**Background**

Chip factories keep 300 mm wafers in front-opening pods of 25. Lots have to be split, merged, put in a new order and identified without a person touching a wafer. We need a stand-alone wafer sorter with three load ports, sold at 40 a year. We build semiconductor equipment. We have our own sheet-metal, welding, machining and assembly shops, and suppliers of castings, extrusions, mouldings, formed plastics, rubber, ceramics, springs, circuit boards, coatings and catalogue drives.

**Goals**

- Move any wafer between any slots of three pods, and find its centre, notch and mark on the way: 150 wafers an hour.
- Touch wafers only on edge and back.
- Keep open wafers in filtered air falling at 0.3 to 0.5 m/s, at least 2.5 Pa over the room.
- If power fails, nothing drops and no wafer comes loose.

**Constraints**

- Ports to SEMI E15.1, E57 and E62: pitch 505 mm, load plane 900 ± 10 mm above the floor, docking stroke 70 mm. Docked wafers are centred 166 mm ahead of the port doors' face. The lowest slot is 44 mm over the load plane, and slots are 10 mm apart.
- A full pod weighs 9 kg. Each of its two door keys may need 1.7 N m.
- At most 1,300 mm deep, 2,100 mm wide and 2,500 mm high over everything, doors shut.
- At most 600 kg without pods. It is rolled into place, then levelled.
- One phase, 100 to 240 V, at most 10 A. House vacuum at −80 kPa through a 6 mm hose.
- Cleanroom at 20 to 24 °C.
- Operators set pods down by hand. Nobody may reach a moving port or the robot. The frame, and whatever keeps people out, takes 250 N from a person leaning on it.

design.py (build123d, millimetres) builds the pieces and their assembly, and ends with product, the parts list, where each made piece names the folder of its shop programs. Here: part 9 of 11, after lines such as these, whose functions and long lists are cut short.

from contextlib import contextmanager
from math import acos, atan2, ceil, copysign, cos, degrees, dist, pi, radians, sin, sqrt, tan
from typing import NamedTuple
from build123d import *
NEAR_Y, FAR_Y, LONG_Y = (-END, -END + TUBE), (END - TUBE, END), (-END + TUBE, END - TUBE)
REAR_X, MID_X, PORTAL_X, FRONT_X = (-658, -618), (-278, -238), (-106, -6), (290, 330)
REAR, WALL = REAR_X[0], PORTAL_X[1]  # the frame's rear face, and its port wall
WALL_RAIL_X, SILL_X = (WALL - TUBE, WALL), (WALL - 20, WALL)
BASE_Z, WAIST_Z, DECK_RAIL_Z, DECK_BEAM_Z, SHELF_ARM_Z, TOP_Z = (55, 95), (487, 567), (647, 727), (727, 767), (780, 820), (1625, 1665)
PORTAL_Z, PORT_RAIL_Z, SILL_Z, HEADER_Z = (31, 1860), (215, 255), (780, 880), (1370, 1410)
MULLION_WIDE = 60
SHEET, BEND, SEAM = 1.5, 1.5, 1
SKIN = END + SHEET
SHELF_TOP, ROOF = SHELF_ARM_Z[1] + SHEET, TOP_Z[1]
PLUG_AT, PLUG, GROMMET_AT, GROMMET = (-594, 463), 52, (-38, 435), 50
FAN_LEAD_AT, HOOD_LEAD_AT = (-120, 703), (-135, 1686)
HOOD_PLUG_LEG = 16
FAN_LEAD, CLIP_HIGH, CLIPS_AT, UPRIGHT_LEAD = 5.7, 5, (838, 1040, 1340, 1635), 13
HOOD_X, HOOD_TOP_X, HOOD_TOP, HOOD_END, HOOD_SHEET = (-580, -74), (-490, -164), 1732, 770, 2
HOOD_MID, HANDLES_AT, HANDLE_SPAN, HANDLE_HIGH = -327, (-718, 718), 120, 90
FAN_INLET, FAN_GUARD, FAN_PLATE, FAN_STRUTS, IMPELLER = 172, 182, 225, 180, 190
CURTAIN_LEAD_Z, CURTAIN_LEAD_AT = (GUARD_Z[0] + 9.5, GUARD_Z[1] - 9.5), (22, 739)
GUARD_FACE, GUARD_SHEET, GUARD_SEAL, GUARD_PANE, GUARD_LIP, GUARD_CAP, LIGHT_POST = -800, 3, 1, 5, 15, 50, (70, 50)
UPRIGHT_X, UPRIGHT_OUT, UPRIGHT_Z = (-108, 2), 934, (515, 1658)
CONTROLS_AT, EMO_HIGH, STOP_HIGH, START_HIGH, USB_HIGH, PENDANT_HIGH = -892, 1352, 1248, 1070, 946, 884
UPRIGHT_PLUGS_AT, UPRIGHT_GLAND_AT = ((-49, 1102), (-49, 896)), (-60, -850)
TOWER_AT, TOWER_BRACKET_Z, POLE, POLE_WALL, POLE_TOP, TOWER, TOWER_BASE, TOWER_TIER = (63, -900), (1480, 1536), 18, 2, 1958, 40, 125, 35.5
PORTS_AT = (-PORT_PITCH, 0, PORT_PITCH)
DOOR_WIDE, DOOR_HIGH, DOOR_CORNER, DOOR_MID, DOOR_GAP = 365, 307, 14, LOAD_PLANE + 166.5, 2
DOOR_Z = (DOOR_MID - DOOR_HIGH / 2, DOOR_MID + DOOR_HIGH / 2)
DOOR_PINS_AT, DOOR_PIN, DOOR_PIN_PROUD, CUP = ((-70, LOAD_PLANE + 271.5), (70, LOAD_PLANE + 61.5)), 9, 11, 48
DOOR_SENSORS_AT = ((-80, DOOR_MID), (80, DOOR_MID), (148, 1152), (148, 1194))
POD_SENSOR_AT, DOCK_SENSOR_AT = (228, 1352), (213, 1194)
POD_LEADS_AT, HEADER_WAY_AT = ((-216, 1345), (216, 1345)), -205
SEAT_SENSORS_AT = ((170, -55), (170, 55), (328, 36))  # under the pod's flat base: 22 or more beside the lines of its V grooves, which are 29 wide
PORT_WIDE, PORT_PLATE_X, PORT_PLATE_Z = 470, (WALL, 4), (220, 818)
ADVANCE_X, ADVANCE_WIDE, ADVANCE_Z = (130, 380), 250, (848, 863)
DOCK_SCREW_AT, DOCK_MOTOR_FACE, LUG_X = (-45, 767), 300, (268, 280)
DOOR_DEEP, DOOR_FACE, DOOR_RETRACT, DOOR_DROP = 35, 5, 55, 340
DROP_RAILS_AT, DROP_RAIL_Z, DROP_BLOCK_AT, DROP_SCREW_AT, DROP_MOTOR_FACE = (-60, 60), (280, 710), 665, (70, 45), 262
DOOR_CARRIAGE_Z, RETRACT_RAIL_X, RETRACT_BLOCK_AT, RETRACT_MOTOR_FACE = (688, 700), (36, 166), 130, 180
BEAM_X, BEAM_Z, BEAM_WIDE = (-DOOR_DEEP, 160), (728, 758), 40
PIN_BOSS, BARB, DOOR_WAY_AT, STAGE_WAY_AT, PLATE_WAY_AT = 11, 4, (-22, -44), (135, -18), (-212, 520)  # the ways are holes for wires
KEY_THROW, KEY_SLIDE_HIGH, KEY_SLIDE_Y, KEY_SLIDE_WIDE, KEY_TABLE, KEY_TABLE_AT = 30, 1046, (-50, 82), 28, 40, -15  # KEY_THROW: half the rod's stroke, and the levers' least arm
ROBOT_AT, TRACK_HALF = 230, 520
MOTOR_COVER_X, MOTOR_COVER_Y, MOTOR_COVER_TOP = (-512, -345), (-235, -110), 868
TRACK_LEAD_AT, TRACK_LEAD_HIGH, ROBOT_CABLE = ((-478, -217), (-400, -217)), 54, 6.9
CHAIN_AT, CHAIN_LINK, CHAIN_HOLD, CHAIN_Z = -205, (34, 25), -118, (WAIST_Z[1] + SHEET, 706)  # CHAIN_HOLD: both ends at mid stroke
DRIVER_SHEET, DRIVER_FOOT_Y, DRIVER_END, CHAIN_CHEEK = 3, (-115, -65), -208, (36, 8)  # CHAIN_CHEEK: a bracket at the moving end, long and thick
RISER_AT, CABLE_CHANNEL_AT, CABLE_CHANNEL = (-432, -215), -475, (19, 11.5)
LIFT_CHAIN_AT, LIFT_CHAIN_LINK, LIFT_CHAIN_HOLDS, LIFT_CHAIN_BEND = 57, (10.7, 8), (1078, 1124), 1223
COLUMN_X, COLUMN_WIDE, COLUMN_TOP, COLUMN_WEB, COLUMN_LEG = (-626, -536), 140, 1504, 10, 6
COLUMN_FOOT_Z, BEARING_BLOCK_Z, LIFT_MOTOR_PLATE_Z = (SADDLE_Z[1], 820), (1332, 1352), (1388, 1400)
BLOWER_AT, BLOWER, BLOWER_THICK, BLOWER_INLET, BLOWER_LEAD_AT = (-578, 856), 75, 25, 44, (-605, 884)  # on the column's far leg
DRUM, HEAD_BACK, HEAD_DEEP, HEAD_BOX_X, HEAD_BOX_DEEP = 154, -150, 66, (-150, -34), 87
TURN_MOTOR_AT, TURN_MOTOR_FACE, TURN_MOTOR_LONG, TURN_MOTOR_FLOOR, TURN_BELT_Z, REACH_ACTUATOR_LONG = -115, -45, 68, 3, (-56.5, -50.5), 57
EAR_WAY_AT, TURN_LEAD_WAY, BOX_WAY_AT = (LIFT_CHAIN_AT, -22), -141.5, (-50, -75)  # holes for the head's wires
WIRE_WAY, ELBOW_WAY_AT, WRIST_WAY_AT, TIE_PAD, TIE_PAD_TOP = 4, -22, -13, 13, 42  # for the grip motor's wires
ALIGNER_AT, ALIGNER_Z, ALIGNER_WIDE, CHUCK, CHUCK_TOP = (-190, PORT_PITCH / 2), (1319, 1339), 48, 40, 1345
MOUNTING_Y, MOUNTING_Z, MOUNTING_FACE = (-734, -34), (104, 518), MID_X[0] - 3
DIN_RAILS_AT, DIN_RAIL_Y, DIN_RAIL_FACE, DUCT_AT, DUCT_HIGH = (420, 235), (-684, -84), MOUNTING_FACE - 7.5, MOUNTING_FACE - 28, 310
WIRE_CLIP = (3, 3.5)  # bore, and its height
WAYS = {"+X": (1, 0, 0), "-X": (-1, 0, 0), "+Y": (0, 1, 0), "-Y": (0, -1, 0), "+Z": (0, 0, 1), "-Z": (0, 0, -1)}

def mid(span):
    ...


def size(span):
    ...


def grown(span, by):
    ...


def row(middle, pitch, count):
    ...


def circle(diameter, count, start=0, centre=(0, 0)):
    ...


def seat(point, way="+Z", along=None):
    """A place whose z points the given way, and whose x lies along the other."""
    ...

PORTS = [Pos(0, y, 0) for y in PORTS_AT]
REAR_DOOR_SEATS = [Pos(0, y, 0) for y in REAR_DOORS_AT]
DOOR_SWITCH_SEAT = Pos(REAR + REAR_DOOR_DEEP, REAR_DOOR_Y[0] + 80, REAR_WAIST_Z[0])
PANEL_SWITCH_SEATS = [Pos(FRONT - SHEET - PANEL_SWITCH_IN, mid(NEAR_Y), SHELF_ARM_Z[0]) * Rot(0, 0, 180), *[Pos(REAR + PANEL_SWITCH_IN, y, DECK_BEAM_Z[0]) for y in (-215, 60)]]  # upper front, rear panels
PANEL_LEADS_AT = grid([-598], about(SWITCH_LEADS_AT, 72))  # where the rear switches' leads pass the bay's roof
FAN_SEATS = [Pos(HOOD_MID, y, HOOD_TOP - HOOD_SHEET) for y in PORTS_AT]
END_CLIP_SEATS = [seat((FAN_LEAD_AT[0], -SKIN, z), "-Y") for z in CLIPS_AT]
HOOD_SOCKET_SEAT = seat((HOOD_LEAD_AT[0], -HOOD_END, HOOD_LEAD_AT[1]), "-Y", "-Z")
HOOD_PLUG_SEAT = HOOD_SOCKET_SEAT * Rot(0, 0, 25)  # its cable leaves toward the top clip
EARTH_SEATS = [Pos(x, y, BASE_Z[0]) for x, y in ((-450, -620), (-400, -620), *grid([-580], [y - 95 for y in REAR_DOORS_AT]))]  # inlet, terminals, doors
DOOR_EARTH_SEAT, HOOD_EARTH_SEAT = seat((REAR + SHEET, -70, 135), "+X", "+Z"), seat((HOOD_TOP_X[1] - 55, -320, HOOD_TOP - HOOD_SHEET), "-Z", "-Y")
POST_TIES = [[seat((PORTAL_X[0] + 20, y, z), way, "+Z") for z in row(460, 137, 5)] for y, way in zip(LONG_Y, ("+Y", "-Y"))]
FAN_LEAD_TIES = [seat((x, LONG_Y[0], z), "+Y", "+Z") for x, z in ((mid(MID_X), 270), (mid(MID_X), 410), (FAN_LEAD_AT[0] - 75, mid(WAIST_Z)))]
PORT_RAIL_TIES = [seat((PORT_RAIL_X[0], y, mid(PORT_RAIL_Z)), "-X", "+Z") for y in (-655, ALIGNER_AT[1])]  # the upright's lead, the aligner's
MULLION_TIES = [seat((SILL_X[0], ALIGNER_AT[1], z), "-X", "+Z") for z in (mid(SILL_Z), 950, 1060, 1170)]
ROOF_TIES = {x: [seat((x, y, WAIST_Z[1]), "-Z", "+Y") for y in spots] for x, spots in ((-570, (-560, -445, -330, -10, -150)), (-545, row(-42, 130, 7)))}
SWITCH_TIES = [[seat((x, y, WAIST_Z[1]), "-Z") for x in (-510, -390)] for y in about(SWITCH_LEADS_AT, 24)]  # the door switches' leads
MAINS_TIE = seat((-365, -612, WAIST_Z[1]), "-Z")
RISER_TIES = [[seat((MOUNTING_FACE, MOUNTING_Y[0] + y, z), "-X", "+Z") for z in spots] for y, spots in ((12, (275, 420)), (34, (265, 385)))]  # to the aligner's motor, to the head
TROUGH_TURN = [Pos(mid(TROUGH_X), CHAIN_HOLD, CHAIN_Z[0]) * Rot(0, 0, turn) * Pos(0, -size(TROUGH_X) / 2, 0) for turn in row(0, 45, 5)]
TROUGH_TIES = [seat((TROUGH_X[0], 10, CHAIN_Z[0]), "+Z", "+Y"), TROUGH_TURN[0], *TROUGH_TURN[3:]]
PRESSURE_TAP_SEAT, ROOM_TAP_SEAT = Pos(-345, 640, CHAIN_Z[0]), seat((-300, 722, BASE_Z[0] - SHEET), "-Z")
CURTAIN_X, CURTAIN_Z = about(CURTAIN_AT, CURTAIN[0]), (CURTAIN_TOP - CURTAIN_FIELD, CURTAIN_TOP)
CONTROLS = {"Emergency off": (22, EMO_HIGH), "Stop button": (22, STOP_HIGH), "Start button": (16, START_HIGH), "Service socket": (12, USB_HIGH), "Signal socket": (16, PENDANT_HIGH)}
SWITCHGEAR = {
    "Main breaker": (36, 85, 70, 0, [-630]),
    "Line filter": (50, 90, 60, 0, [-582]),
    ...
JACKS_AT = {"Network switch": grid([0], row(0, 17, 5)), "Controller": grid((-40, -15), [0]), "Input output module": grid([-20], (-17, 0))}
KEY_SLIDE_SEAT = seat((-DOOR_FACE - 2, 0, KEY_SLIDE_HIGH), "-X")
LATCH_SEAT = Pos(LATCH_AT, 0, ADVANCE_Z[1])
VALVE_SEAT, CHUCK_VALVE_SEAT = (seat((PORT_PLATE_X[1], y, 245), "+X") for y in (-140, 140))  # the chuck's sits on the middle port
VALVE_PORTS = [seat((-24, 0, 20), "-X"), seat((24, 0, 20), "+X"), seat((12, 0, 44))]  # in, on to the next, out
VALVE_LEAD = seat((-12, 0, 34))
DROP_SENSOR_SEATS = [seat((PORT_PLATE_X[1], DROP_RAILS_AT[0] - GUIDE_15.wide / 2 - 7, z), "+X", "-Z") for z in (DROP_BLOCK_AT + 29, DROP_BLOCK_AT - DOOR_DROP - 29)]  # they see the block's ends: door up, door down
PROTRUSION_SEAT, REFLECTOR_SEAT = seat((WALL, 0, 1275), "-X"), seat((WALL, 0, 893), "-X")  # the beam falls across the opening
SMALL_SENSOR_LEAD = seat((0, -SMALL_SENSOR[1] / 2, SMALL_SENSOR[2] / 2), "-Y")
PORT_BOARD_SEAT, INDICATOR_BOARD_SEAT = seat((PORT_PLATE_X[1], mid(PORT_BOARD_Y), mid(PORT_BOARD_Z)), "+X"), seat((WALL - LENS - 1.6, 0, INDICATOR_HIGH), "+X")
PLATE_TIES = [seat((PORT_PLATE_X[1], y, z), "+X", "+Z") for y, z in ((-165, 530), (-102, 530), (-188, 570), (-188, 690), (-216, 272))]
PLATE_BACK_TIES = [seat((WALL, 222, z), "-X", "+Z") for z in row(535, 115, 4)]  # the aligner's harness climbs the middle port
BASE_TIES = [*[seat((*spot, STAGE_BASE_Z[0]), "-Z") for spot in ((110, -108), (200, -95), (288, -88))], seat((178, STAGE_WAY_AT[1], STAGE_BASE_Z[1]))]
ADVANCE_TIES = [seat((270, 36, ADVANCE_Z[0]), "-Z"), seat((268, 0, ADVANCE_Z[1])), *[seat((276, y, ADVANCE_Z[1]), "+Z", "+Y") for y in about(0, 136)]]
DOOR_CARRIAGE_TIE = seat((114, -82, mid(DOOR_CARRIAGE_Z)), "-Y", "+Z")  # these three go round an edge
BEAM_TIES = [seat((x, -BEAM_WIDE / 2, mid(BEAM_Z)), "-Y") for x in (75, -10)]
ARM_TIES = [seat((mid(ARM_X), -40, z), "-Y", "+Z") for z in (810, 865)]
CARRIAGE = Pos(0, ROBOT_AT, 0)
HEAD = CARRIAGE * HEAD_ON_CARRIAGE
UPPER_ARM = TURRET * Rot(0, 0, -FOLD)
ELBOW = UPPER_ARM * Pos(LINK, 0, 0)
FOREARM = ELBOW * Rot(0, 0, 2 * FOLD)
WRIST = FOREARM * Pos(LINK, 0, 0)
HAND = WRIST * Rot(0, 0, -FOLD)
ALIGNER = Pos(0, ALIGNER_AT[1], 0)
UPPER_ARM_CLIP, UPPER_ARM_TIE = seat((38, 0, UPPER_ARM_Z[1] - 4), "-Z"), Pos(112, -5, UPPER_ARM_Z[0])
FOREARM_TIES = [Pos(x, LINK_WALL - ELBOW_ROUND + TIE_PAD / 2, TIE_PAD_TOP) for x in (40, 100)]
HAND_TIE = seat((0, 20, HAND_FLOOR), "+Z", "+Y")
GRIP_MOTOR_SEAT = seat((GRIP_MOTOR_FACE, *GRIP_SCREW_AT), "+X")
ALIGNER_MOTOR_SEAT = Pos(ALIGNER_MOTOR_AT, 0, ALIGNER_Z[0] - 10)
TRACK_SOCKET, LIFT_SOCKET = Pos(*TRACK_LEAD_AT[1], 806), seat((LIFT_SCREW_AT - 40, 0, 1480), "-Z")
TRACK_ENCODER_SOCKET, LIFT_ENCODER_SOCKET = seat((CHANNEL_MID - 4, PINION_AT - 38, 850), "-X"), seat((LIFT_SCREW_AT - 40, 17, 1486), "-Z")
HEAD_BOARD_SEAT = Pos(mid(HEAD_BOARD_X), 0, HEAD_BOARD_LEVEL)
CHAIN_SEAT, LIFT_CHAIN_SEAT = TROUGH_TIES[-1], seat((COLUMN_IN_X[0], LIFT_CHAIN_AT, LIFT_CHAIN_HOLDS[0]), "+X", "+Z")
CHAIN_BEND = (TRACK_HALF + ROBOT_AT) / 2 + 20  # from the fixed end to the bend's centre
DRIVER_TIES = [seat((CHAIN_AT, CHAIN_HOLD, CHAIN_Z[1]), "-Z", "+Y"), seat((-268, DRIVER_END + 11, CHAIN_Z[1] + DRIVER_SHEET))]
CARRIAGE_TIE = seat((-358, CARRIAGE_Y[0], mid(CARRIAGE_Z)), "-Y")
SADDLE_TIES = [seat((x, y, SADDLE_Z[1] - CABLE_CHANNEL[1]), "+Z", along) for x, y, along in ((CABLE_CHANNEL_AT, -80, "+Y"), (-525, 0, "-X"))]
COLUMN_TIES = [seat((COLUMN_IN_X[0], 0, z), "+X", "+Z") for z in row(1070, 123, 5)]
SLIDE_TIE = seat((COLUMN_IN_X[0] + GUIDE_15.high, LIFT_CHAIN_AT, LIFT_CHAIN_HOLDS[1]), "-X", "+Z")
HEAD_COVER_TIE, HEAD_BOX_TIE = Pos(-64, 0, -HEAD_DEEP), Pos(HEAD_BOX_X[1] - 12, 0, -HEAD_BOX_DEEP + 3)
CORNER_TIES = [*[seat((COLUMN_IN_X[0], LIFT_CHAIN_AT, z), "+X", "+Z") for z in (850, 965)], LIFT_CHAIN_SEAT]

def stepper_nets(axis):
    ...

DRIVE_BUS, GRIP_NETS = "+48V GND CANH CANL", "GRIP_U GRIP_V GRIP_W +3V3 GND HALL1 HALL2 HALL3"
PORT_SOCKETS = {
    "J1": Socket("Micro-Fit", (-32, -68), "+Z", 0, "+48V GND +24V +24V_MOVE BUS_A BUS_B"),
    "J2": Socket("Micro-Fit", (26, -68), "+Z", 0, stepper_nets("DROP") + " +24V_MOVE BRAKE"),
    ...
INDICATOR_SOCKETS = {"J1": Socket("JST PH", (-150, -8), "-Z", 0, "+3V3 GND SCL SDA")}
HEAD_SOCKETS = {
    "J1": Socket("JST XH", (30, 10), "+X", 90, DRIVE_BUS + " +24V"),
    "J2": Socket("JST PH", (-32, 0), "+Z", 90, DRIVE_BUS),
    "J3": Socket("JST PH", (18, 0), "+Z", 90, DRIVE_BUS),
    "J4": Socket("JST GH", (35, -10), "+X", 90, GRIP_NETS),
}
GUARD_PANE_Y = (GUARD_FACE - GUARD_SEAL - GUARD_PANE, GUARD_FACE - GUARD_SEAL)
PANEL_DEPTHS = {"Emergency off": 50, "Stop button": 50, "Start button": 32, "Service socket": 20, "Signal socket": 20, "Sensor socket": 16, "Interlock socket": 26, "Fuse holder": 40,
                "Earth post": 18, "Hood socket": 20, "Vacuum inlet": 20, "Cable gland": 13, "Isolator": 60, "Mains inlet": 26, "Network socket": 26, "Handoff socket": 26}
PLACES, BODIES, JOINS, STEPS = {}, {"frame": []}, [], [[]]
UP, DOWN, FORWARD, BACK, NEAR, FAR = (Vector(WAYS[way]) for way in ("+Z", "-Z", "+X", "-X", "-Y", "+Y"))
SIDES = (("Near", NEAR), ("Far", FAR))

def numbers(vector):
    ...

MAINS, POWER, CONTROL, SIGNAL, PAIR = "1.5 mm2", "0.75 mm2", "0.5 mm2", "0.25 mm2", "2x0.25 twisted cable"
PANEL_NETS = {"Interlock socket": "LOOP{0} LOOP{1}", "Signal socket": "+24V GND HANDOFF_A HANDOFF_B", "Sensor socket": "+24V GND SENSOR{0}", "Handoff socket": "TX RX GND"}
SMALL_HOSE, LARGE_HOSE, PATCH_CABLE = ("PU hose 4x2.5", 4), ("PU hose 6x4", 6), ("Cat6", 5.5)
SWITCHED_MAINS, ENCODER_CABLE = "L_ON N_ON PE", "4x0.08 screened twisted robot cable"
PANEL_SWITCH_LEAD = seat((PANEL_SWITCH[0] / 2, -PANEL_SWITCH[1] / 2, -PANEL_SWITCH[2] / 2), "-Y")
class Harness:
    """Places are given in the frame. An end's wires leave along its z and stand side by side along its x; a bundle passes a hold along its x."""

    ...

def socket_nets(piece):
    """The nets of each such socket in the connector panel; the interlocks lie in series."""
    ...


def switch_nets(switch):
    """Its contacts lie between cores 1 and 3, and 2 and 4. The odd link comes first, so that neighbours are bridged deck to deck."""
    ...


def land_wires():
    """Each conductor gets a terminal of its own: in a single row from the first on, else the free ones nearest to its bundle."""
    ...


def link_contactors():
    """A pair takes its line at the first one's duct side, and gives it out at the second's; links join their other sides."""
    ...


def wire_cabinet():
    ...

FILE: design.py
def wire_bay():
    h = Harness("Mains", "@near cabinet panel")
    inlet, fuse, isolator = (h.panel(piece, by=by, pitch=pitch) for piece, by, pitch in (("Mains inlet", "spade 4.8", 7), ("Fuse holder", "spade 4.8", 7), ("Isolator", "ferrule", 5)))
    breaker, earth, fork = h.gear("Main breaker", side="+Z"), h.stud("Earth stud-1", EARTH_SEATS[0] * Rot(0, 0, 90)), h.fork((-440, -590, 385), "+Z")
    h.run(inlet, (-447, -610, 356), fork)
    h.run(fuse, (-415, -605, 350), fork)
    h.run(isolator, (-450, -602, 430), fork)
    h.run(breaker, (-318, -622, 540), *h.ties("Bay roof-1", [MAINS_TIE], 6), (-420, -600, 530), fork)
    h.run(earth, (-450, -580, 75), (-442, -580, 330), fork)
    for first, last, nets in ((inlet, fuse, "L_INLET"), (fuse, isolator, "L_FUSED"), (inlet, isolator, "N_INLET"), (isolator, breaker, "L_SWITCHED N_SWITCHED"), (inlet, earth, "PE")):
        h.wires(first, last, nets, MAINS, 7)

    h = Harness("Frame earth", "@control plate")
    stud, block = h.stud("Earth stud-2", EARTH_SEATS[1]), h.gear("Terminal block", off=-36)
    h.run(stud, (-320, -620, 68), h.tape("Mounting plate-1", (MOUNTING_FACE, -620, 116), "-X", "+Z", 4), block)
    h.wires(stud, block, "PE", "2.5 mm2", 0)
    h = Harness("Panel earth", "@near cabinet panel")
    post, block = h.panel("Earth post", 3, "screw"), h.gear("Terminal block", off=-15)
    h.run(post, (-386, -630, 300), (-372, -602, 180), (DUCT_AT - 12, -599, 165), block)
    h.wires(post, block, "PE", "2.5 mm2", 0)
    for n, at in enumerate(REAR_DOOR_SEATS, 1):
        h = Harness(f"Door earth {n}", f"@rear door {n}", at)
        floor, door = h.stud(f"Earth stud-{2 + n}", EARTH_SEATS[2]), h.stud(f"Earth stud-{len(EARTH_SEATS) + n}", DOOR_EARTH_SEAT)
        h.run(floor, 270, (-550, -92, 90), (-600, -75, 180), door)
        h.wires(floor, door, "PE", "2.5 mm2 flex", 0)

        h, side = Harness(f"Door switch {n}", f"Door switch-{n}"), (1, -1)[n - 1]
        switch, terminal = h.end(f"Door switch-{n}", "lead", at * DOOR_SWITCH_SEAT * seat((20, 0, -10), "+X")), h.guard_terminal(f"Door switch-{n}", "+Z")
        ties, y = h.ties("Bay roof-1", ROOF_TIES[-570][3 * n - 3:3 * n], 4), SWITCH_TIES[n - 1][0].position.Y
        h.run(switch, at * DOOR_SWITCH_SEAT * Pos(60, 25 * side, 5), *ties, (-555, y - 20 * side, 563), *h.ties("Bay roof-1", SWITCH_TIES[n - 1], 4), (-330, mid((y, h.spots[terminal][0].Y)), 540), terminal)
        h.cable(switch, terminal, switch_nets(f"Door switch-{n}"), "4x0.14 cable", 0.05)

    for n, (at, (x, y), side) in enumerate(zip(PANEL_SWITCH_SEATS[1:], PANEL_LEADS_AT, (-1, 1)), 2):
        h = Harness(f"Panel switch {n}", f"Panel switch-{n}")
        switch, terminal = h.end(f"Panel switch-{n}", "lead", at * PANEL_SWITCH_LEAD), h.guard_terminal(f"Panel switch-{n}", "+Z")
        beam = [h.tape("Rear deck beam-1", (mid(REAR_X) + 4, v, DECK_BEAM_Z[0]), "-Z", "-Y", 4) for v in (-30, -140) if side > 0]
        roof = [h.tape("Bay roof-1", (u, y, WAIST_Z[1]), "-Z", "+X", 4) for u in (-520, -444, -368)]
        h.run(switch, *beam, (-630, y + 10, 690), (x - 14, y, 610), (x, y, CHAIN_Z[0]), (x + 18, y, 548), *roof, (-326, mid((y, h.spots[terminal][0].Y)), 540), terminal)
        h.cable(switch, terminal, switch_nets(f"Panel switch-{n}"), "4x0.14 cable", 0.05)

    def front_socket(h, piece, jack):
        (_, _, deep, _, (y,)), (off, z) = SWITCHGEAR[piece], JACKS_AT[piece][jack]
        return h.end(f"{piece}-1", "RJ45", seat((DIN_RAIL_FACE - deep, y + off, DIN_RAILS_AT[0] + z), "-X"), keyed="labels")
    h = Harness("Host network", "@near cabinet panel")
    outside, switch = h.panel("Network socket", by="RJ45"), front_socket(h, "Network switch", 4)
    h.run(outside, (-430, -600, 304), (-530, -570, 400), (-545, -540, 540), *h.ties("Bay roof-1", ROOF_TIES[-545], PATCH_CABLE[1]), (-505, 425, 510), switch)
    h.line(outside, switch, PATCH_CABLE)
    for piece, jack in (("Controller", 2), ("Input output module", 1)):
        h = Harness(f"{piece} network", "@control plate")
        switch, unit = front_socket(h, "Network switch", jack), front_socket(h, piece, 0)
        h.run(switch, Pos((h.spots[switch][0] + h.spots[unit][0]) / 2 + BACK * 48), unit)
        h.line(switch, unit, PATCH_CABLE)

    h = Harness("Connector panel", "@near cabinet panel")
    block, fork = h.gear("Terminal block", 2, off=-48), h.fork((-455, -590, 235), "+Y")
    h.run(fork, (-440, -500, 200), (-370, -438, 150), (DUCT_AT - 12, -432, 165), block, cover="spiral")
    for piece in PANEL_NETS:
        for n, nets in enumerate(socket_nets(piece), 1):
            socket = h.panel(piece, n, pitch=2.5)
            h.run(socket, fork)
            h.cable(socket, block, nets, f"{len(nets.split())}x0.14 twisted cable", 0.1)


def wire_fans():
    def box(h, n, side):
        return h.end(f"Fan case-{n}", "screw", FAN_SEATS[n - 1] * seat((FAN_PLATE / 2 + 4, 25 * WAYS[side][1], -18), side), pitch=5)

    def stays(h, spots):
        return [h.tape("Hood-1", (HOOD_MID + FAN_PLATE / 2 + 6, y, HOOD_TOP - HOOD_SHEET), "-Z", "+Y", FAN_LEAD) for y in spots]
    x, z = FAN_LEAD_AT
    h = Harness("Hood feed", "@near chamber panel")
    (block, *tray), plug = h.field("Fan", FAN_LEAD), h.end("Hood socket-1", "M12 power 3", HOOD_PLUG_SEAT * seat((HOOD_PLUG_LEG, 0, SKIN + CLIP_HIGH - HOOD_END), "+X"), drawn="Hood plug-1")
    h.run(block, *tray, (-196, -732, 162), *h.ties("End stud-1", FAN_LEAD_TIES[:2], FAN_LEAD), *h.ties("Near cabinet rail-1", FAN_LEAD_TIES[2:], FAN_LEAD),
          (x - 12, -720, z - 50), (x, -730, z - 6), (x, NEAR_Y[1] - 10, z), (x, -SKIN - 3, z), (x, -SKIN - 24, z + 25),
          *[h.clip(place) for place in END_CLIP_SEATS], 38, plug)
    h.cable(block, plug, SWITCHED_MAINS, "3x0.75 light grey cable", 3.2, d=FAN_LEAD)
    h = Harness("Fan 1", "Fan guard-1")
    socket, fan = h.end("Hood socket-1", "solder", HOOD_SOCKET_SEAT * seat((0, 0, -PANEL_DEPTHS["Hood socket"]), "-Z"), pitch=3.5), box(h, 1, "-Y")
    h.run(socket, *stays(h, [PORTS_AT[0] - 120]), fan)
    h.cable(socket, fan, SWITCHED_MAINS, "3x0.75 light grey cable", 3.2, d=FAN_LEAD)
    for n in (2, 3):
        h = Harness(f"Fan {n}", f"Fan guard-{n}")
        first, last = box(h, n - 1, "+Y"), box(h, n, "-Y")
        h.run(first, *stays(h, row(mid(PORTS_AT[n - 2:n]), 112, 3)), last)
        h.cable(first, last, SWITCHED_MAINS, "3x0.75 light grey cable", 2.1, d=FAN_LEAD)
        if n == 2:
            stud = h.stud("Hood earth stud-1", HOOD_EARTH_SEAT)
            h.run(first, stud)
            h.wires(first, stud, "PE", POWER, 0)


def wire_upright():
    (x, z), (gland_x, gland_y), (tower_x, tower_y), level = GROMMET_AT, UPRIGHT_GLAND_AT, TOWER_AT, mid(TOWER_BRACKET_Z)
    loads = {"Signal socket": "+24V GND ENABLE1 ENABLE2", "Service socket": "SERVICE_TX SERVICE_RX SERVICE_GND", "Start button": "START_FEED START", "Stop button": "STOP_FEED STOP",
             "Emergency off": "EMO1_FEED EMO1 EMO2_FEED EMO2", "Tower base": "RED AMBER GREEN BLUE TOWER_GND"}
    h = Harness("Upright", "@upright back")
    (block, *tray), strip = h.field("Upright", UPRIGHT_LEAD), h.inline("strip", (gland_x, gland_y, UPRIGHT_Z[0] + 60), "+Z")
    h.run(block, *tray, (-128, -600, 148), (-78, -645, 180), *h.ties("Port rail-1", PORT_RAIL_TIES[:1], UPRIGHT_LEAD), (-50, -657, 365), (-44, -676, 415), (x, -725, z), (x, -SKIN - 8, z),
          h.hold(seat((gland_x, gland_y, UPRIGHT_Z[0] - 20), "+X", "+Z"), by="Cable gland-1"), strip)
    h.cable(block, strip, " ".join(loads.values()), "25x0.5 cable", 0.1, d=UPRIGHT_LEAD)
    last = strip
    for k, (piece, nets) in enumerate(loads.items()):
        high = CONTROLS[piece][1] if piece in CONTROLS else level
        mount = h.tape("Upright back-1", (-85, -SKIN - SHEET, high - 70), "-Y", "+Z", 9 - k)
        span = h.spots[last][0].Z, h.spots[mount][0].Z
        h.run(last, *[h.tape("Upright back-1", (-85, -SKIN - SHEET, mid(span)), "-Y", "+Z", 9 - k)] if size(span) > 145 else [], mount, cover="ties")
        if piece in CONTROLS:
            unit = h.end(f"{piece}-{len(PLACES[piece])}", "screw", PLACES[piece][-1] * seat((0, 0, -PANEL_DEPTHS[piece]), "-Z"), pitch=3)
            h.run(mount, 180, (-88, CONTROLS_AT + 20, high), unit)
        else:
            unit = h.end(f"{piece}-1", "lead", seat((*TOWER_AT, POLE_TOP + 20), "-Z"))
            h.run(mount, (-50, tower_y + 10, level - 5), (0, tower_y, level), (tower_x - 12, tower_y, level), (tower_x, tower_y, level + 12), unit, cover="braid")
        h.wires(strip, unit, nets, CONTROL, 0.1)
        last = mount


def wire_curtains():
    for n, ((side, out), ties, nets) in enumerate(zip(SIDES, POST_TIES, ("+24V GND OSSD1 OSSD2", "+24V GND")), 1):
        h, z, (x, y) = Harness(f"{side} light curtain", f"@{side.lower()} guard"), CURTAIN_LEAD_Z[0], CURTAIN_LEAD_AT
        channel, foot = -mid(GUARD_PANE_Y), [(-100, out.Y * 742, 158), (-152, out.Y * 720, 141)]
        unit, (terminal, *tray) = h.end(f"Light curtain-{n}", "lead", seat((CURTAIN_X[0], out.Y * (channel + 8), z + 2), "-X")), h.field(f"{side} light curtain", 4, -5.5)
        frame = f"Guard inner frame-{n}"
        taped = [h.tape(frame, (u, -out.Y * GUARD_FACE, z - 1), ("-Y", "+Y")[n - 1], "-X", 5, after=frame) for u in row(220, 100, 4)[::-1]]
        way = [(50, channel, z), (33, channel - 8, z), (x, y + 12, z - 10), (x, y, SHELF_TOP + 8), (x, y, SHELF_TOP - 14), (0, y + 5, 772)]
        post = h.ties(f"{side} portal post-1", ties[::-1], 4)
        h.run(unit, (425, out.Y * (channel + 5), z + 1), (406, out.Y * (channel + 1), z), *taped, *[(u, out.Y * v, w) for u, v, w in way], *post, *foot, *tray[::-1], terminal)
        h.cable(unit, terminal, nets, "4x0.14 cable", 0.2)
        if side == "Near":  # the lead of the upper front panel's switch lies beside the curtain's
            h = Harness("Panel switch 1", "Panel switch-1")
            switch, (terminal, *tray) = h.end("Panel switch-1", "lead", PANEL_SWITCH_SEATS[0] * PANEL_SWITCH_LEAD), h.field("Near light curtain", 4, 5.5, 4)
            arm = [h.tape("Near shelf arm-1", (u, LONG_Y[0], SHELF_ARM_Z[0] + 12), "+Y", "-X", 4) for u in row(220, 130, 3)[::-1]]
            h.run(switch, (414, -732, 774), *arm, (0, -744, 762), (-70, -742, 760), *h.ties("Near portal post-1", ties[::-1], 4, 4), *[(u, v + 3, w + 4) for u, v, w in foot], *tray[::-1], terminal)
            h.cable(switch, terminal, switch_nets("Panel switch-1"), "4x0.14 cable", 0.05)


def wire_port(n, at):
    board, plate, base, advance, shell, pane = (f"{piece}-{n}" for piece in ("Port board", "Port plate", "Stage base", "Advance plate", "Port door", "Port pane"))
    valve, thin, inside = f"Vacuum valve-{n + (n == len(PORTS))}", "AWG26 flex", -DOOR_FACE

    def plug(ref, **words):
        return h.plug(board, PORT_BOARD_SEAT, PORT_SOCKETS, ref, keyed="labels", **words)

    def stepper(first, axis, place, by="lead", **words):
        motor, nets = h.end(f"{axis} motor case-{n}", by, place, **words), " ".join(h.pins[first])
        h.stepper(first, motor, nets, *(("6x0.25 cable", 2.8) if axis == "Drop" else ("4x0.14 robot cable", 1.7)))
        return motor

    h = Harness(f"Port {n} feed", f"@port {n}")
    (terminal, *tray), h.frame = h.field(f"Port {n} feed", 7), at
    feed, strip, nets = plug("J1"), h.inline("strip", (PLATE_TIES[4] * Pos(12, 0, 4)).position, "+Z"), PORT_SOCKETS["J1"].nets.split()
    h.run(terminal, *tray, (-95, (-180, -192, -250)[n - 1], 143), (-20, -212, 162), (8, -216, 205), *h.ties(plate, PLATE_TIES[4:], 8), 12, strip)
    h.run(strip, (20, -213, 300), (36, -209, 308), (34, -207, 321), feed)
    h.cable(terminal, strip, " ".join(nets), "6x0.5 twisted cable", 2, 4)
    h.wires(strip, feed, " ".join(nets[:4]), CONTROL, 2)
    h.wires(strip, feed, " ".join(nets[4:]), CONTROL, 0.05)

    h = Harness(f"Port {n} door lift", board, at)
    drop = plug("J2")
    motor = stepper(drop, "Drop", seat((DROP_SCREW_AT[0], DROP_SCREW_AT[1] - 28.5, 200), "-Y"))
    h.run(drop, (75, -145, 295), (85, -70, 215), motor)

    h = Harness(f"Port {n} valve", board, at)
    first, last = plug("J8"), h.end(valve, "lead", VALVE_SEAT * VALVE_LEAD)
    h.run(first, (58, -168, 285), last)
    h.wires(first, last, PORT_SOCKETS["J8"].nets, thin, 0.05)

    h = Harness(f"Port {n} door height", board, at)
    first, lane = plug("J9"), DROP_SENSOR_SEATS[0].position.Y
    stays = [h.tape(plate, (PORT_PLATE_X[1], lane, z), "+X", "+Z", 3) for z in row(535, 100, 3)]
    for k, (net, place, way) in enumerate(zip(("DOOR_UP", "DOOR_DOWN"), DROP_SENSOR_SEATS, ([(32, -116, 380), (10, -92, 410), *stays, (9, lane - 21, 680)], [(34, -120, 345), (14, lane - 24, 303)])), 1):
        sensor = h.end(f"Drop sensor-{2 * n - 2 + k}", "lead", place * SMALL_SENSOR_LEAD)
        h.run(first, *way, sensor)
        h.cable(first, sensor, f"+24V GND {net}", "3x0.08 cable", 0.05)

    h = Harness(f"Port {n} stage", board, at)
    dock, stage, (low, high), (rear, *front) = plug("J3"), plug("J5"), h.ties(plate, PLATE_TIES[2:4], 7.8), h.ties(base, BASE_TIES[:3], 7.6)
    (fixed,), (moving, top, left, right), (x, y) = h.ties(base, BASE_TIES[3:], 3.2), h.ties(advance, ADVANCE_TIES, 3.2, after=f"Pod latch-{n}"), STAGE_WAY_AT
    latch, common = h.end(f"Latch motor case-{n}", "lead", LATCH_SEAT * seat((-12, 0, 10), "-X")), h.inline("splice", (280, 40, 872), "+Y", body=f"stage {n}")
    h.run(dock, (50, -195, 488), low)
    h.run(stage, (50, -215, 410), (45, -205, 510), low, cover="braid")
    h.run(low, high, (40, -160, 745), (70, -118, 768), rear)
    h.run(rear, *front, (322, -98, 794), (336, -92, 772), stepper(dock, "Dock", seat((DOCK_MOTOR_FACE + 38, DOCK_SCREW_AT[0] - 21, DOCK_SCREW_AT[1]), "-Y")))
    h.run(rear, (x, -90, 800), (x - 10, y - 20, 798), (x - 8, y, 812), (x + 12, y, 825), fixed, 220, (285, y, 825), (312, 9, 834), (285, 36, 843), moving, (250, 26, 850), (247, 10, 862), top)
    h.run(top, latch)
    h.run(top, (282, 15, 868), common)
    h.wires(stage, common, "+24V", thin, 0.05)
    for k, ((x, y), way, points) in enumerate(zip(SEAT_SENSORS_AT, ("+X", "+X", "-X"), ([(282, -20, 870), (284, -48, 868), left, (256, -84, 873), (210, -60, 877)], [(284, 20, 880), right, (256, 84, 873), (210, 60, 877)], [(284, 25, 874), (300, 36, 876)])), 1):
        sensor = h.end(f"Seat sensor-{3 * n - 3 + k}", "lead", seat((x, y, ADVANCE_Z[1] + 14), way) * Pos(0, 0, 7))
        h.run(top, *points, sensor)
        h.wires(common, sensor, "+24V", thin, 0.01)
        h.wires(stage, sensor, f"SEAT{k}", thin, 0.01)
    h.wires(stage, latch, "+24V_MOVE LATCH UNLATCH LATCHED", thin, 0.15)

    h, still_open = Harness(f"Port {n} door", f"@port door {n}", at), f"Mapping sensor-{n}"
    retract, door = plug("J4", fitted_in_place=True), plug("J6", fitted_in_place=True)
    suction, (rise, fall) = h.end(valve, "fitting", VALVE_SEAT * VALVE_PORTS[2]), h.ties(plate, PLATE_TIES[:2], 10)
    (carriage,), (x, y) = h.ties(f"Door carriage-{n}", [DOOR_CARRIAGE_TIE], 10), DOOR_WAY_AT
    low, middle, top, hose = (h.tape(shell, (inside, y, z), "-X", "+Z", across, after=still_open) for y, z, across in ((-44, 974, 8.3), (-66, 1088, 4.4), (0, 1160, 3.6), (-57, 1075, 4)))
    strip = h.inline("strip", (inside - 4, -64, 1024), "+Z", body=f"door {n}", after=still_open)
    tee = h.inline("splice", (inside - 6, -40, 999), "+Z", body=f"door {n}", after=still_open)  # a push-in Y fitting
    keys = h.end(f"Key slide case-{n}", "lead", KEY_SLIDE_SEAT * seat((60, KEY_SLIDE_WIDE / 2, 12), "+Y"))
    h.run(retract, (44, -157, 478), rise)
    h.run(door, (50, -140, 440), (35, -160, 495), rise)
    h.run(suction, (90, -140, 270), (75, -165, 420), rise)
    h.run(rise, (10, -133, 565), fall, 380, (20, -100, 480), (62, -94, 452), (108, -87, 490), carriage)
    h.run(carriage, (140, -80, 735), (200, -55, 743), stepper(retract, "Retract", seat((RETRACT_MOTOR_FACE + 38, -21, mid(BEAM_Z)), "-Y"), "JST PH 8", fitted_in_place=True))
    h.run(carriage, 164, (128, -75, 745), (125, -40, 770), *h.ties(f"Door beam-{n}", BEAM_TIES, 8.3), (-36, -30, 760), *h.ties(f"Door arm-{n}", ARM_TIES, 8.3), (x, y, DOOR_Z[0]), (x, y, DOOR_Z[0] + 30), low)
    h.run(low, strip, middle, (inside - 4, -40, 1120), top)
    h.run(low, tee)
    h.run(strip, (-15, -63, 1034), (-21, -55, 1018), h.tape(shell, (inside, 12, 1016), "-X", "+Y", 2, after=still_open), (-17, 48, 1010), keys)
    h.cable(door, strip, PORT_SOCKETS["J6"].nets, "12x0.08 robot cable", 0.4)
    h.line(suction, tee, SMALL_HOSE)
    units = {"MAP": h.end(f"Mapping sensor-{n}", "JST ZH 3", seat((x, 0, DOOR_Z[1]), "-Z"), fitted_in_place=True, after=still_open)}
    h.run(top, (x, 0, DOOR_Z[1] - 18), units["MAP"])
    for k, (y, z) in enumerate(DOOR_SENSORS_AT, 1):
        units[f"DOOR{k}"] = h.end(f"Door sensor-{4 * n - 4 + k}", "lead", seat((-20, y, z), "-X"))
        start = (middle, (-20, -64 + copysign(10, y), 1103)) if z == DOOR_MID else (top, (-14, 14, 1178))
        stay = [h.tape(shell, (inside, y - 70, max(z, 1100)), "-X", "+Y", 2, after=still_open)] if y > 0 else []
        h.run(*start, *stay, (-29, y - copysign(8, y), z + 4), units[f"DOOR{k}"])
    for nets, unit in units.items():
        h.wires(strip, unit, f"+24V GND {nets}", "AWG28 flex", 0.04)
    h.wires(strip, keys, "+24V_MOVE GND LOCK UNLOCK LOCKED UNLOCKED", "AWG28 flex", 0.4)
    for k, ((y, z), way) in enumerate(zip(DOOR_PINS_AT, ((tee, (inside - 4, -55, 1030), hose, 114, (-24, -69, 1132), (-33, -70, 1157)), (tee, 151, (-16, -20, 1018), (-30, 30, 986), (-33, 57, 968)))), 1):
        barb = h.end(f"Registration pin-{2 * n - 2 + k}", "fitting", seat((-PIN_BOSS - BARB, y, z), "-X"), after=still_open)
        h.run(*way, barb)
        h.line(tee, barb, SMALL_HOSE)

    h = Harness(f"Port {n} pane", "@fascia", at)
    first, (y, z), lamps = plug("J7", fitted_in_place=True), PLATE_WAY_AT, h.plug(f"Indicator board-{n}", INDICATOR_BOARD_SEAT, INDICATOR_SOCKETS, "J1")
    near, far = h.tape(pane, (WALL, y + 6, 1300), "-X", "+Z", 7), h.tape(pane, (WALL, 170, 1360), "-X", "+Y", 4.4)
    h.run(first, (40, -222, 448), (22, y, z - 15), (0, y, z), *[h.tape(plate, (WALL, y, z + up), "-X", "+Z", 7) for up in (60, 175)], (-30, y, 770), h.tape("Sill-1", (SILL_X[0], y, mid(SILL_Z)), "-X", "+Z", 7), (-28, y, 890),
          *[h.tape(pane, (WALL, y + 6, high), "-X", "+Z", 7) for high in (960, 1075, 1190)], near, cover="ties")
    h.run(near, *[(mid(WALL_RAIL_X), HEADER_WAY_AT, z) for z in grown(HEADER_Z, 4)], h.tape("Fascia-1", (WALL, HEADER_WAY_AT, 1452), "-X", "+Z", 3), (-16, -196, 1474), (-38, -168, 1476), lamps)
    stays, beam = [h.tape(pane, (WALL, along, 1360), "-X", "+Y", 5.4) for along in (-160, -50, 60)], h.end(f"Protrusion sensor-{n}", "lead", PROTRUSION_SEAT * SMALL_SENSOR_LEAD)
    h.run(near, (-9, -195, 1350), *stays, far)
    h.run(stays[1], (-10, -8, 1340), beam)
    h.cable(first, beam, "+24V GND PROTRUDING", "3x0.08 cable", 0.05)
    sensors = [("POD1", f"Pod sensor-{n}", POD_LEADS_AT[0], near), *[("POD2", f"Pod sensor-{n + 1}", POD_LEADS_AT[1], far)] * (n == len(PORTS)), ("DOCKED", f"Dock sensor-{n}", DOCK_SENSOR_AT, far)]
    for net, unit, (y, z), start in sensors:
        sensor = h.end(unit, "JST ZH 3", seat((0, y, z), "-X"), keyed="lengths")
        stay = [(-9, 204, 1345), h.tape(pane, (WALL, y - 6, z + 85), "-X", "+Z", 3)] if net == "DOCKED" else []
        h.run(start, *stay, (-21, y - copysign(3, y), z + copysign(11, h.spots[start][0].Z - z)), sensor)
        h.cable(first, sensor, f"+24V GND {net}", "3x0.08 cable", 0.05)
    h.cable(first, lamps, INDICATOR_SOCKETS["J1"].nets, "4x0.08 cable", 0.05)

def wire_aligner():
    y, after = ALIGNER_AT[1], "Chamber lamp-1"
    h = Harness("Aligner", after)
    (terminal, *tray), drive, suction = h.field("Aligner", 9), h.gear("Servo drive", 1, "+Z", by="pluggable 3.81 8"), h.end("Vacuum valve-3", "fitting", CHUCK_VALVE_SEAT * VALVE_PORTS[2])
    foot, = h.ties("Port rail-1", PORT_RAIL_TIES[1:], 12)
    ties = h.ties("Port plate-2", PLATE_BACK_TIES, 12) + h.ties("Sill-1", MULLION_TIES[:1], 12) + h.ties("Mullion-2", MULLION_TIES[1:], 12)
    valve = h.end("Vacuum valve-3", "lead", CHUCK_VALVE_SEAT * VALVE_LEAD)
    h.run(terminal, *tray, (-150, y - 20, 150), (-80, y, 175), foot, cover="ties")
    riser = h.ties("Mounting plate-2", [REAR_DOOR_SEATS[1] * at for at in RISER_TIES[0][::-1]], 6.8)
    h.run(drive, (-306, 98, 526), (-300, 72, 535), (-292, 46, 505), *riser, (-298, 30, 215), (-294, 12, 168), (-262, 5, 145), *h.tray("Aligner motor", 6.8), (-150, y - 40, 160), (-80, y - 8, 182), foot)
    h.run(suction, (85, 170, 215), (20, 230, 150), (-40, y, 170), foot)
    h.run(valve, (75, 135, 205), (10, 220, 165), (-42, y, 185), foot)
    h.run(foot, *ties, cover="ties")
    h.cable(terminal, valve, "+24V GND CHUCK_HOLD CHUCK_RELEASE CHUCK_VACUUM", "5x0.14 cable", 0.05)
    h.frame = ALIGNER
    motor, fitting = h.end("Aligner motor case-1", "lead", ALIGNER_MOTOR_SEAT * seat((0, 0, -45), "-Z")), h.end("Hose fitting-1", "fitting", seat((ALIGNER_AT[0], ALIGNER_WIDE / 2 + 14, ALIGNER_Z[0] - 6), "+Y"))
    h.run(ties[-1], motor)
    side = h.tape("Mullion-2", (SILL_X[0], 20, 1235), "-X", "+Z", 6)
    h.run(ties[-1], side)
    h.run(side, (-42, 34, 1285), (-75, 33, 1322), h.tape("Aligner arm-1", (-112, ALIGNER_WIDE / 2, mid(ALIGNER_Z)), "+Y", "-X", 4), (-150, 45, 1321), (-178, 58, 1314), fitting)
    h.stepper(drive, motor, stepper_nets("CHUCK"), "4x0.14 cable", 0.7)
    h.line(suction, fitting, SMALL_HOSE)
    # A wafer at the chuck's height reaches x = -37.5. The edge sensor's lead stays under that height; the lamp's passes it flat on the mullion.
    climb = [h.tape("Mullion-2", (SILL_X[0] + 8, -MULLION_WIDE / 2, z), "-Y", "+Z", 3.4) for z in (1260, 1345)]
    header = h.tape("Header-1", (mid(WALL_RAIL_X) - 4, -68, HEADER_Z[0]), "-Z", "-Y", 3.4)
    for unit, place, way, nets, amps in (("Edge sensor", seat((-31, 13, 1335), "+Y"), [side, (-30, 36, 1280), (-31, 36, 1322)], "+24V GND EDGE", 0.1),
                                         ("Mark reader", seat((-52, -39, 1275), "-Z"), ties[-1:], "+24V GND MARK_TX MARK_RX", 0.15),
                                         ("Chamber lamp", seat((-57, 120 - y, mid(HEADER_Z)), "+Y"), [ties[-1], (-31, -32, 1225), *climb, (-20, -40, 1364), header, (-50, -96, 1368)], "LAMP GND", 0.42)):
        end = h.end(f"{unit}-1", "lead", place)
        h.run(*way, end)
        h.cable(terminal, end, nets, f"{len(nets.split())}x0.14 cable", amps)


def wire_robot():
    (rear, front), (riser_x, riser_y), (ear_y, ear_z), (box_x, box_z) = TRACK_LEAD_AT, RISER_AT, EAR_WAY_AT, BOX_WAY_AT
    (five, three, two), encoder, head = (15.5, 12.4, 10), "+5V GND DATA_A DATA_B", HEAD_SOCKETS["J1"].nets  # across a bundle of so many cables
    h = Harness("Robot", "@motor cover")
    track_drive, lift_drive = (h.gear("Servo drive", n, "+Z", by=f"pluggable 5.08 {pins}", keyed="coding pins", fitted_in_place=True) for n, pins in ((2, 4), (3, 6)))
    track_input, lift_input = (h.end(f"Servo drive-{n}", "Micro-Fit 2x2", Pos(BACK * 36) * seat(h.words["ends"][key]["at"], "+Z", "+Y"), keyed="labels", fitted_in_place=True) for n, key in ((2, track_drive), (3, lift_drive)))
    terminal, trough = h.gear("Terminal block", 4, off=-55), h.ties("Bay roof-1", TROUGH_TIES, five)
    h.run(track_drive, (-314, 140, 558), (-322, 85, 582), trough[0])
    h.run(lift_drive, (-318, 188, 562), (-329, 120, 588), trough[0])
    h.run(track_input, (-343, 140, 556), (-334, 85, 582), trough[0])
    h.run(lift_input, (-343, 188, 560), (-336, 120, 586), trough[0])
    h.run(terminal, (-310, 124, 178), (-306, 96, 160), (-294, 66, 182), *h.ties("Mounting plate-2", [REAR_DOOR_SEATS[1] * at for at in RISER_TIES[1]], ROBOT_CABLE),
          (-322, 78, 480), (-346, 112, 535), (-345, 104, 577), (-336, 65, 587), trough[0])
    h.run(*trough[:2], *[at * Pos(0, 0, five / 2) for at in TROUGH_TURN[1:3]], *trough[2:])
    bend, h.frame = [CHAIN_SEAT * Pos(CHAIN_BEND + x, 0, size(CHAIN_Z) / 2 + z) for x, z in circle(size(CHAIN_Z) - five, 4, -90)[:3]], CARRIAGE
    driver, saddle, column = h.ties("Chain driver-1", DRIVER_TIES, five), h.ties("Saddle-1", SADDLE_TIES, three), h.ties("Column-1", COLUMN_TIES, two, after="Lift chain-1")
    track, track_encoder = (h.end("Track motor case-1", by, place, fitted_in_place=True, after="@robot") for by, place in (("M12 power 4", TRACK_SOCKET), ("M8 4", TRACK_ENCODER_SOCKET)))
    lift, lift_encoder = (h.end("Lift motor case-1", by, place, fitted_in_place=True, after="@lift motor") for by, place in (("M12 power 6", LIFT_SOCKET), ("M8 4", LIFT_ENCODER_SOCKET)))
    strip, riser = h.inline("strip", (-560, 5, 783), "-X", body="carriage", fitted_in_place=True), [(-398, riser_y + 3, 742), (riser_x + 6, riser_y, 760)]
    plate, = h.ties("Carriage plate-1", [CARRIAGE_TIE], five)
    h.run(trough[3], round(2 * CHAIN_BEND - ROBOT_AT + pi * (size(CHAIN_Z) - five) / 2), *bend, driver[0], chain=True)
    h.run(driver[0], (CHAIN_AT - 2, CHAIN_HOLD - 36, 712), (CHAIN_AT - 24, DRIVER_END + 22, 719), driver[1], plate)
    grip = h.hold(seat((*rear, MOTOR_COVER_TOP - 1), "+X", "+Z"), by="Relief grommet-1")
    loop = [(x, rear[1], z) for x, z in circle(front[0] - rear[0], 8, 0, (mid((rear[0], front[0])), MOTOR_COVER_TOP + TRACK_LEAD_HIGH - (front[0] - rear[0]) / 2))[4::-1]]
    h.run(plate, *riser, (riser_x - 16, riser_y - 4, 790), (rear[0] + 4, rear[1], MOTOR_COVER_TOP - 34), grip, *loop, track)
    h.run(plate, *riser, (riser_x - 10, riser_y + 4, 785), (-466, -195, 808), (CABLE_CHANNEL_AT - 2, -160, 800), (CABLE_CHANNEL_AT, -115, 783), saddle[0], (-488, -13, 783), saddle[1])
    h.run(plate, *riser, (riser_x - 12, riser_y + 2, 788), (-484, riser_y + 14, 808), (-496, riser_y + 12, 832), track_encoder)
    h.run(saddle[1], (-575, -4, 782), (-603, 0, 795), *column, (-610, -3, LIFT_MOTOR_PLATE_Z[0]), lift)
    h.run(column[-1], (-610, 5, LIFT_MOTOR_PLATE_Z[1]), lift_encoder)
    h.run(saddle[1], 35.3, strip)
    corner, slide = h.ties("Column-1", CORNER_TIES, 4, after="Lift chain-1"), h.hold(SLIDE_TIE, 4, tie="Lift slide-1", after="Lift chain-1")
    h.run(strip, (-585, 6, 795), (-592, 7, 820), (-600, 22, 824), (-610, 48, 825), *corner, cover="braid")
    blower = h.end("Column blower-1", "lead", seat((BLOWER_LEAD_AT[0], COLUMN_WIDE / 2, BLOWER_LEAD_AT[1]), "-Y"))
    h.run(corner[0], (-608, 55, 878), blower)
    h.run(corner[-1], round(2 * LIFT_CHAIN_BEND - sum(LIFT_CHAIN_HOLDS) + pi * 12), *[(-602 + x, LIFT_CHAIN_AT, LIFT_CHAIN_BEND + z) for x, z in circle(24, 4)[2::-1]], slide, chain=True)
    h.frame = HEAD
    board = h.plug("Head board-1", HEAD_BOARD_SEAT, HEAD_SOCKETS, "J1", fitted_in_place=True, after="Head board-1")
    h.run(slide, (-210, ear_y, ear_z + 3), (-200, ear_y, ear_z), (HEAD_BACK + 22, ear_y, ear_z), (-98, 58, -52), (box_x - 12, 56, box_z), (box_x, 40, box_z), (box_x + 2, 20, box_z), board, cover="braid")
    h.cable(track_drive, track, "U V W PE", "4x0.75 screened robot cable", 6, 3, d=ROBOT_CABLE)
    h.cable(lift_drive, lift, "U V W PE BRAKE GND", "6x0.5 screened robot cable", 3, 3)
    for first, last in ((track_input, track_encoder), (lift_input, lift_encoder)):
        h.cable(first, last, encoder, ENCODER_CABLE, 0.1, 2)
    h.cable(terminal, strip, head, "5x0.25 screened robot cable", 1.5, 2)
    h.wires(strip, blower, "+24V GND", "AWG24 flex", 0.13)
    h.wires(strip, board, head, "AWG24 flex", 1.5)

    under = -HEAD_DEEP
    h = Harness("Turn motor", "Head cover-1", HEAD)
    motor, board = h.end("Turn motor case-1", "lead", seat((TURN_MOTOR_AT - 21, 0, 0), "-X")), h.plug("Head board-1", HEAD_BOARD_SEAT, HEAD_SOCKETS, "J2", keyed="alike: one bus", fitted_in_place=True)
    h.run(motor, 94, (TURN_LEAD_WAY - 1, 0, -4), (TURN_LEAD_WAY, 0, TURN_MOTOR_FACE - 2), (TURN_LEAD_WAY + 3, 12, under + 9), board, cover="twisted")
    h.wires(board, motor, DRIVE_BUS, "AWG26 flex", 1)
    h = Harness("Reach actuator", "Turn belt-1", HEAD)
    motor, board = h.end("Reach actuator case-1", "lead", Rot(0, 0, 45) * seat((-25, 0, under + 4.5), "-X")), h.plug("Head board-1", HEAD_BOARD_SEAT, HEAD_SOCKETS, "J3", keyed="alike: one bus")
    h.run(motor, 74, (-40, -24, under + 3), h.hold(HEAD_COVER_TIE, 2.4, tie="Head cover-1"), 35, (-77, 0, under + 9), board, cover="twisted")
    h.wires(board, motor, DRIVE_BUS, "AWG26 flex", 0.4)

    h = Harness("Grip", "@hand", HEAD)
    board, box = h.plug("Head board-1", HEAD_BOARD_SEAT, HEAD_SOCKETS, "J4", fitted_in_place=True, after="Head board-1"), h.hold(HEAD_BOX_TIE, 2.6, tie="Head box-1", after="Head board-1")
    h.frame = UPPER_ARM
    upper = [h.hold(UPPER_ARM_CLIP, 2 * WIRE_CLIP[1], by="Wire clip-1", after="Wire clip-1"), h.hold(UPPER_ARM_TIE, 3, tie="Upper arm floor-1", after="Elbow post-1")]
    h.frame = FOREARM
    fore = h.ties("Forearm-1", FOREARM_TIES, 2.6, after="Forearm belt-1")
    h.frame = HAND
    motor, hand = h.end("Grip motor case-1", "lead", GRIP_MOTOR_SEAT * seat((0, 0, -34), "-Z")), h.hold(HAND_TIE, 2.6, tie="Hand base-1")

    def on(frame, *points):
        return [frame * Pos(*point) for point in points]
    h.run(board, box, *on(HEAD, (HEAD_BOX_X[1] - 2, 0, under - 14), (-14, 0, under - 22), (0, 0, under - 6), (0, 0, 12)), *on(UPPER_ARM, (7, 0, 19.5)), upper[0], cover="grey braid")
    h.run(*upper, *on(ELBOW, (ELBOW_WAY_AT - 5, 0, 9), (ELBOW_WAY_AT + 1, 0, 0), (-8, 0, -3), (0, 0, 5), (0, 0, 37)), *on(FOREARM, (6, -3, 43.5)), *fore,
          103, *on(WRIST, (-35, 4, 43.5)), (0, -20, 44), (0, WRIST_WAY_AT, 50), (0, WRIST_WAY_AT + 3, 59), hand, (-5, 26, 57), (-16, 17, 58), (-19, 0, 60), (-18, -15, 62), motor)
    h.wires(board, motor, GRIP_NETS, "AWG30 PTFE flex", 0.1)


def lay_vacuum():
    valves = PLACES["Vacuum valve"]
    for n, place in enumerate(valves + PLACES["Vacuum reservoir"], 1):
        h = Harness(f"Vacuum {n}", "@near cabinet panel" if n == 1 else f"@port {len(PORTS)}")
        last = h.end(f"Vacuum valve-{n}" if n <= len(valves) else "Vacuum reservoir-1", "fitting", place * VALVE_PORTS[0])
        if n == 1:
            inlet, first = h.panel("Vacuum inlet", by="fitting"), h.inline("splice", (-350, -570, 150), "+X")  # a push-in non-return valve
            h.run(inlet, (-480, -620, 160), (-400, -570, 152), first)
            h.run(first, (MID_X[0], -570, 148), *h.tray("Vacuum", LARGE_HOSE[1]), (-150, -575, 162), (-60, -612, 158), (0, -680, 185), (20, -702, 228), last)
            h.line(inlet, first, LARGE_HOSE)
        else:
            first = h.end(f"Vacuum valve-{n - 1}", "fitting", PLACES["Vacuum valve"][n - 2] * VALVE_PORTS[1])
            stays = [h.tape(f"Port plate-{1 + (n > 2) + (n > 4)}", (PORT_PLATE_X[1], y, 248), "+X", "+Y", LARGE_HOSE[1]) for y in ((-505, -395, -285), [0], [225], [505])[n - 2]]
            h.run(first, *stays, last)
        h.line(first, last, LARGE_HOSE)


def lay_pressure_hoses():
    h = Harness("Chamber pressure", "@control plate")
    sensor, chamber = h.gear("Pressure sensor", side="+Z", by="fitting"), h.end("Pressure tap-1", "fitting", PRESSURE_TAP_SEAT * seat((0, 0, -5), "-Z"))
    h.run(sensor, chamber)
    h.line(sensor, chamber, LARGE_HOSE)
    h, (wide, *_, (y,)) = Harness("Room pressure", "@control plate"), SWITCHGEAR["Pressure sensor"]
    sensor, room = h.end("Pressure sensor-1", "fitting", seat((DUCT_AT, y + wide / 2, DIN_RAILS_AT[0]), "+Y")), h.end("Pressure tap-2", "fitting", ROOM_TAP_SEAT * seat((0, 0, -5), "-Z"))
    lane = ROOM_TAP_SEAT.position.Y
    h.run(sensor, (DUCT_AT + 6, lane, DIN_RAILS_AT[0] - 20), *[h.tape("Mounting plate-2", (MOUNTING_FACE, lane, z), "-X", "-Z", LARGE_HOSE[1]) for z in (310, 170)], room)
    h.line(sensor, room, LARGE_HOSE)


def vacuum_ways():
    """The passages in made pieces: from the aligner's fitting to its chuck, and from a door's barb to its cup."""
    x, (y, z) = ALIGNER_AT[0], DOOR_PINS_AT[0]
    ways = [(ALIGNER, (x, ALIGNER_WIDE / 2 + 12, ALIGNER_Z[0] - 6), (x, 0, CHUCK_TOP - 2), 2), (PORTS[0], (1 - PIN_BOSS - BARB, y, z), (0.5, y, z), 1.5)]
    return [{"of": "air", "bar": -0.8, "in": numbers((at * Pos(*work)).position), "out": numbers((at * Pos(*hose)).position), "bore": bore} for at, hose, work, bore in ways]


def wire_machine():
    wire_cabinet()
    link_contactors()
    wire_bay()
    wire_fans()
    wire_upright()
    wire_curtains()
    for n, at in enumerate(PORTS, 1):
        wire_port(n, at)
    wire_aligner()
    wire_robot()
    lay_vacuum()
    lay_pressure_hoses()
    land_wires()
